**Hand-over after the visit to the sample-prep laboratory**

They need a disposable 96-well deep-well plate. Samples are collected, mixed, spun, frozen and stored in it, by hand and on robots. Demand is 500,000 plates a year.

**What it must fit**
- Nests of 128.3 to 128.6 × 86.1 to 86.4 mm. Footprint to ANSI/SLAS 1: 127.76 × 85.48 mm, ±0.25.
- Short outside flange to ANSI/SLAS 3: 2.41 mm high, at least 1.27 mm wide.
- Pipetting heads to ANSI/SLAS 4: 9 mm pitch, well A1 centred 14.38 mm from the left edge and 11.24 mm from the back.
- Their sealing mats: round plugs 7.2 mm across and 4 mm long, under a 0.8 mm sheet. Mats and films are cut to 112 × 73 mm.
- Loose lids for plate tops of 122.5 to 124.5 × 80.5 to 82.3 mm.

**What it must do**
- Hold 1 ml a well with at least 4 mm free below the mouth. Tips of 200 to 1,000 µl must reach within 1 mm of the bottom and leave little behind.
- Stand no taller than 48 mm, for the freezer racks.
- Weigh no more than 220 g when filled with water, for the robot arm.
- Survive ten minutes at 3,500 g and room temperature, full, on a flat carrier floor, without leaking or touching down with the wells.
- Take a heat sealer's platen at 250 N. Every well must seal separately.
- Stack with the seal on and nothing pressing on it. Each plate may sit at most 0.5 mm off centre on the one below.
- Give no more than 0.5 mm when a gripper squeezes the long sides with 20 N, about 20 mm above the base.
- Show a gloved user which way round it goes.
- Let the user see from outside whether wells are filled.

**What it meets**
- Water, ethanol, DMSO and bleach.
- Freezing at -80 °C, and autoclaving empty at 121 °C.

---

**1. The spin sets the structure**

One millilitre at 3,500 g pulls on its well with 0.001 × 9.81 × 3,500 = 34 N. Platen, gripper and stacking loads are small beside 96 of those. For margin I size the plate for 4,000 g and 1.1 ml a well. With a 91 g plate that is 0.1966 kg × 9.81 × 4,000 = 7.7 kN, all of it standing on the flange.

**2. Wells: round, slender, with half-round bottoms**

The mat's round plugs rule out square wells, and their 7.2 mm diameter sets the bore.
- **Bore:** 7.0 mm at the mouth, narrowing at 0.75° a side. A plug is squeezed by 0.2 mm near the top and 0.3 mm at its full 4 mm depth. The last 0.5 mm opens to 7.5 mm, so the plug enters with 0.15 mm a side.
- **Depth:** 39.3 mm, which gives about 1.27 ml to the brim. The top 4 mm holds about 0.15 ml, leaving 1.12 ml usable.
- **Bottom:** a flat one would trap liquid in its corner. At the brief's spin, about 32 mm of liquid presses with 1.1 MPa. A flat disc 6 mm across and 0.7 mm thick would see 0.75 × 1.1 × (3.0/0.7)² = 15 MPa. The half-round end sees 1.1 × 3.0/(2 × 0.7) = 2.4 MPa and gathers the last drop under the tip.
- **Wall:** 0.7 mm. Neighbouring tubes are then still 0.6 mm apart at the top.

**3. One polypropylene moulding**

Polystyrene softens below 121 °C, and DMSO attacks polycarbonate. Medical polypropylene takes the heat and the listed liquids. A clarified grade lets the liquid show, though it stays milky.

Thermoforming would stretch each 9 × 9 mm of sheet over about 840 mm² of well and deck, more than ten times its area. A 0.7 mm wall would need sheet over 7 mm thick. At 500,000 a year an injection mould is justified, and it forms each well without a seam.

**4. Hang the wells from a web grid**

- **Wells standing on the carrier floor** would carry the spin directly. In a stack, though, they would press on the seal below.
- **A solid block around the bores** would weigh about 240 g empty: (12.25 × 8.05 × 3.95 cm³ less 122 cm³ of wells) × 0.9 g/cm³. That breaks the arm's limit before filling.
- **A thick deck alone**, taken as a strip across the 78.5 mm between the long walls, carries 6.4 kN/120.5 mm = 53 N/mm at the brief's load. It needs √(6 × 53 × 78.5/8/33) = 10 mm to stay at a yield of 33 MPa. That would cool slowly and sink.

So the deck is 1.0 mm, and 172 webs tie each tube to its neighbours. Their lower edge is 4.5 mm above the base. The plain ones grow from 0.66 mm there to 1.3 mm at the deck.

At the design load one column of wells carries 7,715/12 = 643 N. Its bending moment is 643 × 78.5/8 = 6,310 N·mm. A web 37.5 mm deep and 1.0 mm thick on average has a section modulus of 234 mm³, which gives 27 MPa. The thin lower edge will run closer to yield.

**5. Bring the load down to the flange**

- **Side ribs:** one from each long wall to each column, 24 in all, because the load mostly crosses the short span. They are 0.8 mm thick at the foot and 1.5 mm at the top. They also back the walls where a gripper squeezes.
- **End ribs:** three at each end, 1.0 to 1.7 mm thick. Each meets a thicker web between two wells, set 1.6 mm outside the column centreline to keep the joint slim.
- **Skirt:** 1.0 mm at the deck and 1.4 mm at the flange, from 1.5° of draft outside and 1° inside. It overlaps the flange's foot by about 0.8 mm. With 1° on both faces the overlap would be 0.45 mm.

**6. A stack that keeps off its seals**

The flange has a recess 1 mm deep underneath, which drops over the top of the plate below with just under 0.3 mm of play a side. The 30 rib feet land on that plate's deck, outside the cut edge of the film or mat. The feet are 1.5 mm wide and widen upward at 40° to 3.6 mm, to carry thrust in the spin.

The well bottoms are 3.5 mm above the base: 1 mm of recess, 0.5 mm of rim and 2 mm for the seal. A 0.8 mm mat keeps a nominal 1.2 mm of air above it. With 1 mm for the seal it would keep only 0.2 mm, while moulding tolerances and the sag left by a spin can take up 1.0 mm, so the wells could press on the mat. The second millimetre costs each well about 0.03 ml.

The price is a narrower foot. The recess leaves it 2.2 mm wide on the long sides, and the skirt bears near its inner edge.

**7. A separate sealing ring for each well**

A platen needs one plane with nothing else in it. Each mouth has a rim 8.5 mm across and 0.5 mm high, with about 0.5 mm of flat land. Nothing else stands above the deck. At 250 N the 96 rings share about 1,180 mm², or 0.2 MPa.

The gate would spoil that plane, so it sits in a dimple 3.6 mm across between the four middle wells, 0.3 mm clear of their rims. A pad beneath keeps about 0.8 mm of plastic under the dimple.

**8. Two cut corners for direction**

The well grid is symmetrical and can't show direction. The skirt's corners at both ends of row H are therefore cut 8 × 8 mm, down to 31.5 mm above the base. Glove and eye both find them. The flange below keeps all four R3 corners for the nest.

**What the mould asks**

- One straight pull without slides, parted at the flange's underside. Apart from the drilled dimple, every upright face has draft, at least 0.5° a side.
- 96 polished, cooled pins in the upper half, about six diameters long.
- 77 separate steel posts between the tubes. Without the webs, blades thinning to 0.6 mm would link them.
- A 2.5 mm ejector pin under each well and a stripper plate under the foot, so that no ejector marks the rims.
- A direct central sprue, for even flow to the four corners.

**From mould to bag**

There are no bought parts and nothing is joined.
1. Mould the plate and lift it out by robot.
2. Cut the sprue and drill its root back into the dimple, with the mouths down so that chips fall clear.
3. Let the plate cool flat.
4. Inspect by camera for short fill and flash.
5. Leak-test every well.
6. Gauge samples for footprint and flatness.
7. Stack and bag.

**Verdict on the laboratory's targets**

| Target | Verdict |
|---|---|
| Footprint, nests | Met: 127.76 × 85.48 mm; at +0.25 mm there is still 0.14 mm a side in the smallest nest |
| Flange | Met: 2.41 mm high, and at least 1.4 mm wide at nominal size. Round the four corners it is about 1.5 mm wide, because the skirt's corners are rounded to 1.6 mm. With 0.6 mm they would stand (√2 - 1) × 1.0 = 0.4 mm further out and leave only about 1.1 mm |
| Well grid | Met: 9 mm pitch, A1 at 14.38 and 11.24 mm |
| 1 ml with 4 mm free | Met: 1.12 ml |
| Tip reach, residue | To be tested with the laboratory's tips |
| Height | Met: 43.5 mm |
| Filled mass | Met: 91 + 96 = 187 g with 1 ml a well, and 213 g to the brim |
| Mat fit | Squeeze of 0.2 to 0.3 mm; holding force to be tested |
| Lid | Met at nominal size: 122.5 × 80.5 mm at the top, with no allowance below the lower limit, so a plate moulded slightly small misses it. A larger top would narrow the flange, so a question to the laboratory: do its lids also suit tops 0.25 mm smaller? |
| Platen, separate seals | One ring a well; heat and flatness to be tested |
| Stack | Shift met at nominal size: under 0.3 mm off centre each way, 0.4 mm diagonally. A top 0.25 mm small in a nominal recess could shift 0.4 mm each way and nearly 0.6 mm diagonally, so the tolerances of recess and top must be worked out together before release. Clearance over the mat met by estimate, and to be tested under a freshly spun plate: it is 1.2 mm at nominal size, rims and wells may lie 0.25 mm off in each of the two plates, and ten minutes' spin can leave the upper wells 1.6 - 1.1 = 0.5 mm lower. At the worst that leaves 1.2 - 2 × 0.25 - 0.5 = 0.2 mm |
| Gripper | Estimated 0.2 mm at 26 N; to be tested |
| Direction | Met: two cut corners |
| Visible filling | To be tested through skirt and tube |
| Liquids, -80 °C, 121 °C | To be tested; polypropylene is brittle in the freezer, so include drops |
| Ten minutes at 3,500 g | To be tested |

The spin is the weak spot. At 4,000 g I estimate that the middle webs reach almost 33 MPa, their yield, and that the foot's inner edge flattens slightly. The wells should sag 1.1 mm of their 3.5 mm, or 1.6 mm after ten minutes. Friction or the carrier's walls must also stop the flange from spreading. At the brief's load the webs come down to about 33 × 6.4/7.7 = 27 MPa. Whether they bear that for ten minutes, and how far the foot flattens and spreads on a flat floor, has to be worked out before the mould is released. If either fails, the webs or the skirt above the foot must be thickened. Warm spins aren't covered.

**A top at the lids' lower limit**

The model that follows has no allowance for a top moulded slightly small. The answer about the lids holds up its release, because it could resize the top.

design.py (build123d, millimetres) builds the pieces and their assembly, and ends with product, the parts list, where each made piece names the folder of its shop programs. Its other words: order: each copy with the way it comes from, and how far; yearly: how many are made in a year; spec: the ratings, loads, sizes and flows of such a product; tolerances: datums, sizes and fits that matter, by piece.

FILE: design.py
"""96-well deep-well plate with round 1.1 ml wells: one polypropylene moulding."""
from math import cos, radians, sin, tan

from build123d import *


# Flange: SBS plate, ANSI/SLAS 1 (footprint) and 3 (short flange)
length, width = 127.76, 85.48
flange_h = 2.41
flange_r = 3
stack_play = 0.3  # a side, between the recess in the flange and the deck of the plate below
seat_z = 1  # depth of that recess: here the rib feet rest on that deck

# Skirt and deck: SBS top, for a loose lid
deck_l, deck_w, deck_z = 122.5, 80.5, 43
corner_r, edge_r = 1.6, 0.3  # the skirt's corners are round enough to leave the flange its width
wall = 1  # at the deck
draft = 1
skirt_draft = 1.5  # outside: the skirt thickens downward and stands over the flange's foot, for the centrifuge
corner_cut = 8  # at both ends of row H
ledge_z = 31.5

# Wells: wells 96, ANSI/SLAS 4; the centred grid puts A1 14.38 and 11.24 from the edges
columns, rows, pitch = 12, 8, 9
bore = 7
well_wall = 0.7
well_draft = 0.75
rim_d, rim_h = 8.5, 0.5
seal_room = 2  # in a stack, between the well bottoms and the rims below, for a film or a mat, tolerances and sag
lead_w, lead_h = 0.25, 0.5  # lead-in for the plugs of a sealing mat

# Ribs
end_ribs, end_rib_pitch = 3, 3 * pitch
foot_w, foot_z = 1.5, 3.5
foot_draft = 40  # the foot widens upward, to carry the wells in a centrifuge
rib_t, side_rib_t, end_rib_t = 0.6, 0.8, 1  # at the feet
rib_draft = 0.5
web_z = 4.5  # lower edge of the webs that tie the wells together
tie_shift, tie_t = 1.6, 1  # the web that takes an end rib stands outside its column, which keeps the joint slim

# Gate: sunk in a dimple between the four middle wells, over a pad that keeps the wall even
dimple_d, dimple_h, dimple_angle = 3.6, 0.1, 118
pad_d, pad_h = 6, 1

height = deck_z + rim_h
bottom_z = seat_z + rim_h + seal_room
gate_z = deck_z - dimple_h - dimple_d / 2 / tan(radians(dimple_angle / 2))
grid_x, grid_y = (columns - 1) * pitch / 2, (rows - 1) * pitch / 2


def lean(rise, angle=draft):
    return rise * tan(radians(angle))


def housing(inset, taper):
    """Skirt and deck as a solid with two cut corners: the outside, or the room `inset` within it."""
    with BuildPart() as body:
        with BuildSketch(Plane.XY.offset(deck_z - inset)):
            Rectangle(deck_l - 2 * inset, deck_w - 2 * inset)
        extrude(amount=seat_z + inset - deck_z, taper=-taper)
        for side in (-1, 1):
            middle = Vector(side * (deck_l - corner_cut) / 2, (corner_cut - deck_w) / 2, deck_z)
            outward = Vector(side, -1).normalized()
            with BuildSketch(Plane(middle - outward * inset, x_dir=outward, z_dir=(0, 0, 1))):
                Rectangle(corner_cut, 2 * corner_cut, align=(Align.MIN, Align.CENTER))
            extrude(amount=ledge_z - inset - deck_z, taper=taper, mode=Mode.SUBTRACT)
        uprights = [edge for edge in body.edges() if abs((edge % 0).Z) > 0.9 and edge.length > ledge_z / 2]
        fillet(uprights, corner_r)
        fillet(body.faces().sort_by(Axis.Z)[-1].edges(), edge_r)
    return body.part


def well(inset, lead_in=False):
    """A tapered, round-ended well as a solid: its outside, or its bore `inset` within it."""
    mouth_r, tip_z = bore / 2 + well_wall - inset, bottom_z + inset
    angle = radians(well_draft)
    ball_r = (mouth_r - lean(height - tip_z, well_draft)) * cos(angle) / (1 - sin(angle))
    mouth = [(mouth_r, height)]
    if lead_in:
        mouth = [(mouth_r - lean(lead_h, well_draft), height - lead_h), (mouth_r + lead_w, height)]
    with BuildPart() as body:
        with BuildSketch(Plane.XZ):
            with BuildLine():
                ball = CenterArc((0, tip_z + ball_r), ball_r, -90, 90 - well_draft)
                Polyline(ball @ 1, *mouth, (0, height), ball @ 0)
            make_face()
        revolve(axis=Axis.Z)
    return body.part


def rib(outline, thickness=rib_t):
    """A drafted rib along X that hangs from the deck; `outline` is its lower edge, as (x, z) points."""
    top_z = deck_z - wall / 2
    top_t = thickness + 2 * lean(top_z - seat_z, rib_draft)
    with BuildPart() as body:
        with BuildSketch(Plane.YZ):
            Polygon((-thickness / 2, seat_z), (thickness / 2, seat_z), (top_t / 2, top_z), (-top_t / 2, top_z), align=None)
        extrude(amount=length / 2, both=True)
        with BuildSketch(Plane.XZ):
            Polygon(*outline, (outline[-1][0], top_z), (outline[0][0], top_z), align=None)
        extrude(amount=top_t, both=True, mode=Mode.INTERSECT)
    return body.part


def foot(wells_at, skirt_at):
    """Lower edge of a rib, from the outer wells down to its foot in the skirt."""
    heel = skirt_at - wall + lean(deck_z - wall - seat_z)
    toe = heel - foot_w
    return [(wells_at, web_z), (toe - lean(foot_z - seat_z, foot_draft), foot_z), (toe, seat_z), (heel + wall / 5, seat_z)]


def web(span, thickness=rib_t):
    """A rib along X from well to well."""
    return rib([(-span / 2, web_z), (span / 2, web_z)], thickness)


def make_plate():
    side_rib = rib([(grid_y, web_z)] + foot(grid_y + bore / 2, deck_w / 2), side_rib_t)
    end_rib = rib(foot(grid_x + tie_shift, deck_l / 2), end_rib_t)
    tie = web(pitch, tie_t).rotate(Axis.Z, 90).translate((grid_x + tie_shift, 0))
    row_web, column_web = web(2 * grid_x), web(pitch).rotate(Axis.Z, 90)
    gaps = [place.position for place in GridLocations(pitch, pitch, columns, rows - 1)]
    plain_gaps = [gap for gap in gaps if abs(gap.X) < grid_x or gap.Y % end_rib_pitch]
    tube, cup = well(0), well(well_wall, lead_in=True)
    outside, room = housing(0, skirt_draft), housing(wall, draft)
    with BuildPart() as plate:
        # Flange, skirt and deck, hollowed from below
        with BuildSketch():
            RectangleRounded(length, width, flange_r)
        extrude(amount=flange_h, taper=draft)
        add(outside)
        fillet(plate.faces().filter_by(Plane.XY).sort_by(Axis.Z)[1].edges(), edge_r)
        with BuildSketch():
            RectangleRounded(deck_l + 2 * stack_play, deck_w + 2 * stack_play, corner_r + stack_play)
        extrude(amount=seat_z, taper=draft, mode=Mode.SUBTRACT)
        fillet(plate.edges(Select.LAST).group_by(Axis.Z)[-1], edge_r)
        add(room, mode=Mode.SUBTRACT)
        # Sealing rims
        with BuildSketch(Plane.XY.offset(deck_z)), GridLocations(pitch, pitch, columns, rows):
            Circle(rim_d / 2)
        extrude(amount=rim_h, taper=draft)
        # Gate pad and dimple
        with Locations((0, 0, deck_z - wall - pad_h / 2)):
            Cone(0, pad_d / 2, pad_h)
        with BuildSketch(Plane.XZ):
            Polygon((0, gate_z), (dimple_d / 2, deck_z - dimple_h), (dimple_d / 2, deck_z), (0, deck_z), align=None)
        revolve(axis=Axis.Z, mode=Mode.SUBTRACT)
        # A rib from each long wall to each column, three ribs at each end, and webs from well to well
        with GridLocations(pitch, 0, columns, 1), PolarLocations(0, 2, start_angle=90):
            add(side_rib)
        with GridLocations(0, end_rib_pitch, 1, end_ribs), PolarLocations(0, 2):
            add([end_rib, tie])
        with GridLocations(0, pitch, 1, rows):
            add(row_web)
        with Locations(plain_gaps):
            add(column_web)
        # Wells
        with GridLocations(pitch, pitch, columns, rows):
            add(tube)
            add(cup, mode=Mode.SUBTRACT)
    return plate.part


if __name__ == "__main__":
    assembly = Compound(children=[
        Location((0, 0, 0)) * make_plate(),  # Plate-1
    ])

# The rcf is the limit for the full plate, standing on its flange in a flat carrier
grams, well_ml, rcf = 91, 1.1, 4000
weight_n = round(grams * 9.81e-3, 1)  # empty
spin_n = round(rcf * (grams + columns * rows * well_ml) * 9.81e-3)
long_wall = [0, -deck_w / 2 - lean(deck_z / 2, skirt_draft), deck_z / 2]
well_h1 = [-grid_x, -grid_y, height]
dip = round(height - bottom_z - well_wall - 1)

product = {
    "name": "96-well deep-well plate",
    "yearly": 500000,
    "pieces": {"Plate": {"folder": "plate", "material": "PP medical", "finish": "clear"}},
    "order": [{"put": ["Plate-1"]}],
    "tolerances": {"Plate": {
        "datums": [[0, -(width + deck_w) / 4, 0], [0, width / 2, seat_z], [-length / 2, 0, seat_z]],
        "features": [
            {"at": [length / 2, 0, seat_z], "place": 0.25},  # SBS footprint
            {"at": [0, -width / 2, seat_z], "place": 0.25},
            {"at": [-grid_x, grid_y + (bore / 2 + lead_w + rim_d / 2) / 2, height], "place": 0.25},  # plane of the rims
        ],
    }},
    "spec": {
        "size": [length, width, height],
        "grams": grams,
        "mates": [["Plate-1", "SBS plate"], ["Plate-1", "SBS top"], ["Plate-1", "wells 96"], ["Plate-1", "pitch 9"]],
        "wetted": ["Plate-1"],
        "meets": ["water", "ethanol", "DMSO", "bleach", "autoclave"],
        "range_c": [-80, 121],  # autoclaved empty and unloaded
        "rcf": rcf,
        "loads": [
            {"on": "Plate-1", "newtons": 26, "way": [0, 1, 0], "at": long_wall},  # a gripper's finger
            {"on": "Plate-1", "newtons": 300, "way": [0, 0, -1]},  # a heat sealer's platen
            {"on": "Plate-1", "newtons": spin_n, "way": [0, 0, -1]},  # full, in a centrifuge, spread over all wells
        ],
        "acts": [
            {"act": "lift", "mate": "bench", "from": 0, "to": 50, "grip": "Plate-1", "at": long_wall,
             "by": ["weight"], "curve": [[0, 0], [0.5, weight_n], [50, weight_n]], "source": "worked"},
            {"act": "plate grip", "mate": "robot gripper", "from": 0, "to": 0.2, "grip": "Plate-1", "at": long_wall,
             "by": ["skirt and side ribs"], "curve": [[0, 0], [0.1, 13], [0.2, 26]], "source": "worked"},
            {"act": "plate in nest", "mate": "SBS nest", "from": 0, "to": 5, "grip": "Plate-1", "at": long_wall,
             "by": ["the nest's spring on the flange"], "curve": [[0, 0], [2.5, 0], [3.5, 4], [4.8, 2], [5, 10]], "source": "usual values"},
            {"act": "dip a pipette to 1 mm above the bottom", "mate": "tip 1000", "from": 0, "to": dip, "grip": "Plate-1", "at": well_h1, "hold": "Plate-1",
             "by": ["nothing: the tip runs clear of the bore"], "curve": [[0, 0], [dip, 0]], "source": "worked"},
            {"act": "plate lid", "mate": "SBS lid", "from": 0, "to": 10, "grip": "Plate-1", "at": [0, 0, height], "hold": "Plate-1",
             "by": ["the lid's weight"], "curve": [[0, 0], [0.5, 0.2], [10, 0.2]], "source": "worked"},
            {"act": "mat press, a column of plugs", "mate": "sealing mat", "from": 0, "to": 4, "grip": "Plate-1", "at": well_h1, "hold": "Plate-1",
             "by": ["rubber plugs squeezed in the bores"], "curve": [[0, 0], [lead_h, 20], [3.8, 25], [4, 40]], "source": "usual values"},
            {"act": "seal peel", "mate": "sealing film", "from": 0, "to": deck_l, "grip": "Plate-1", "at": well_h1, "hold": "Plate-1",
             "by": ["adhesive"], "curve": [[0, 0], [12, 15], [20, 10], [110, 10], [deck_l, 0]], "source": "usual values"},
        ],
    },
}
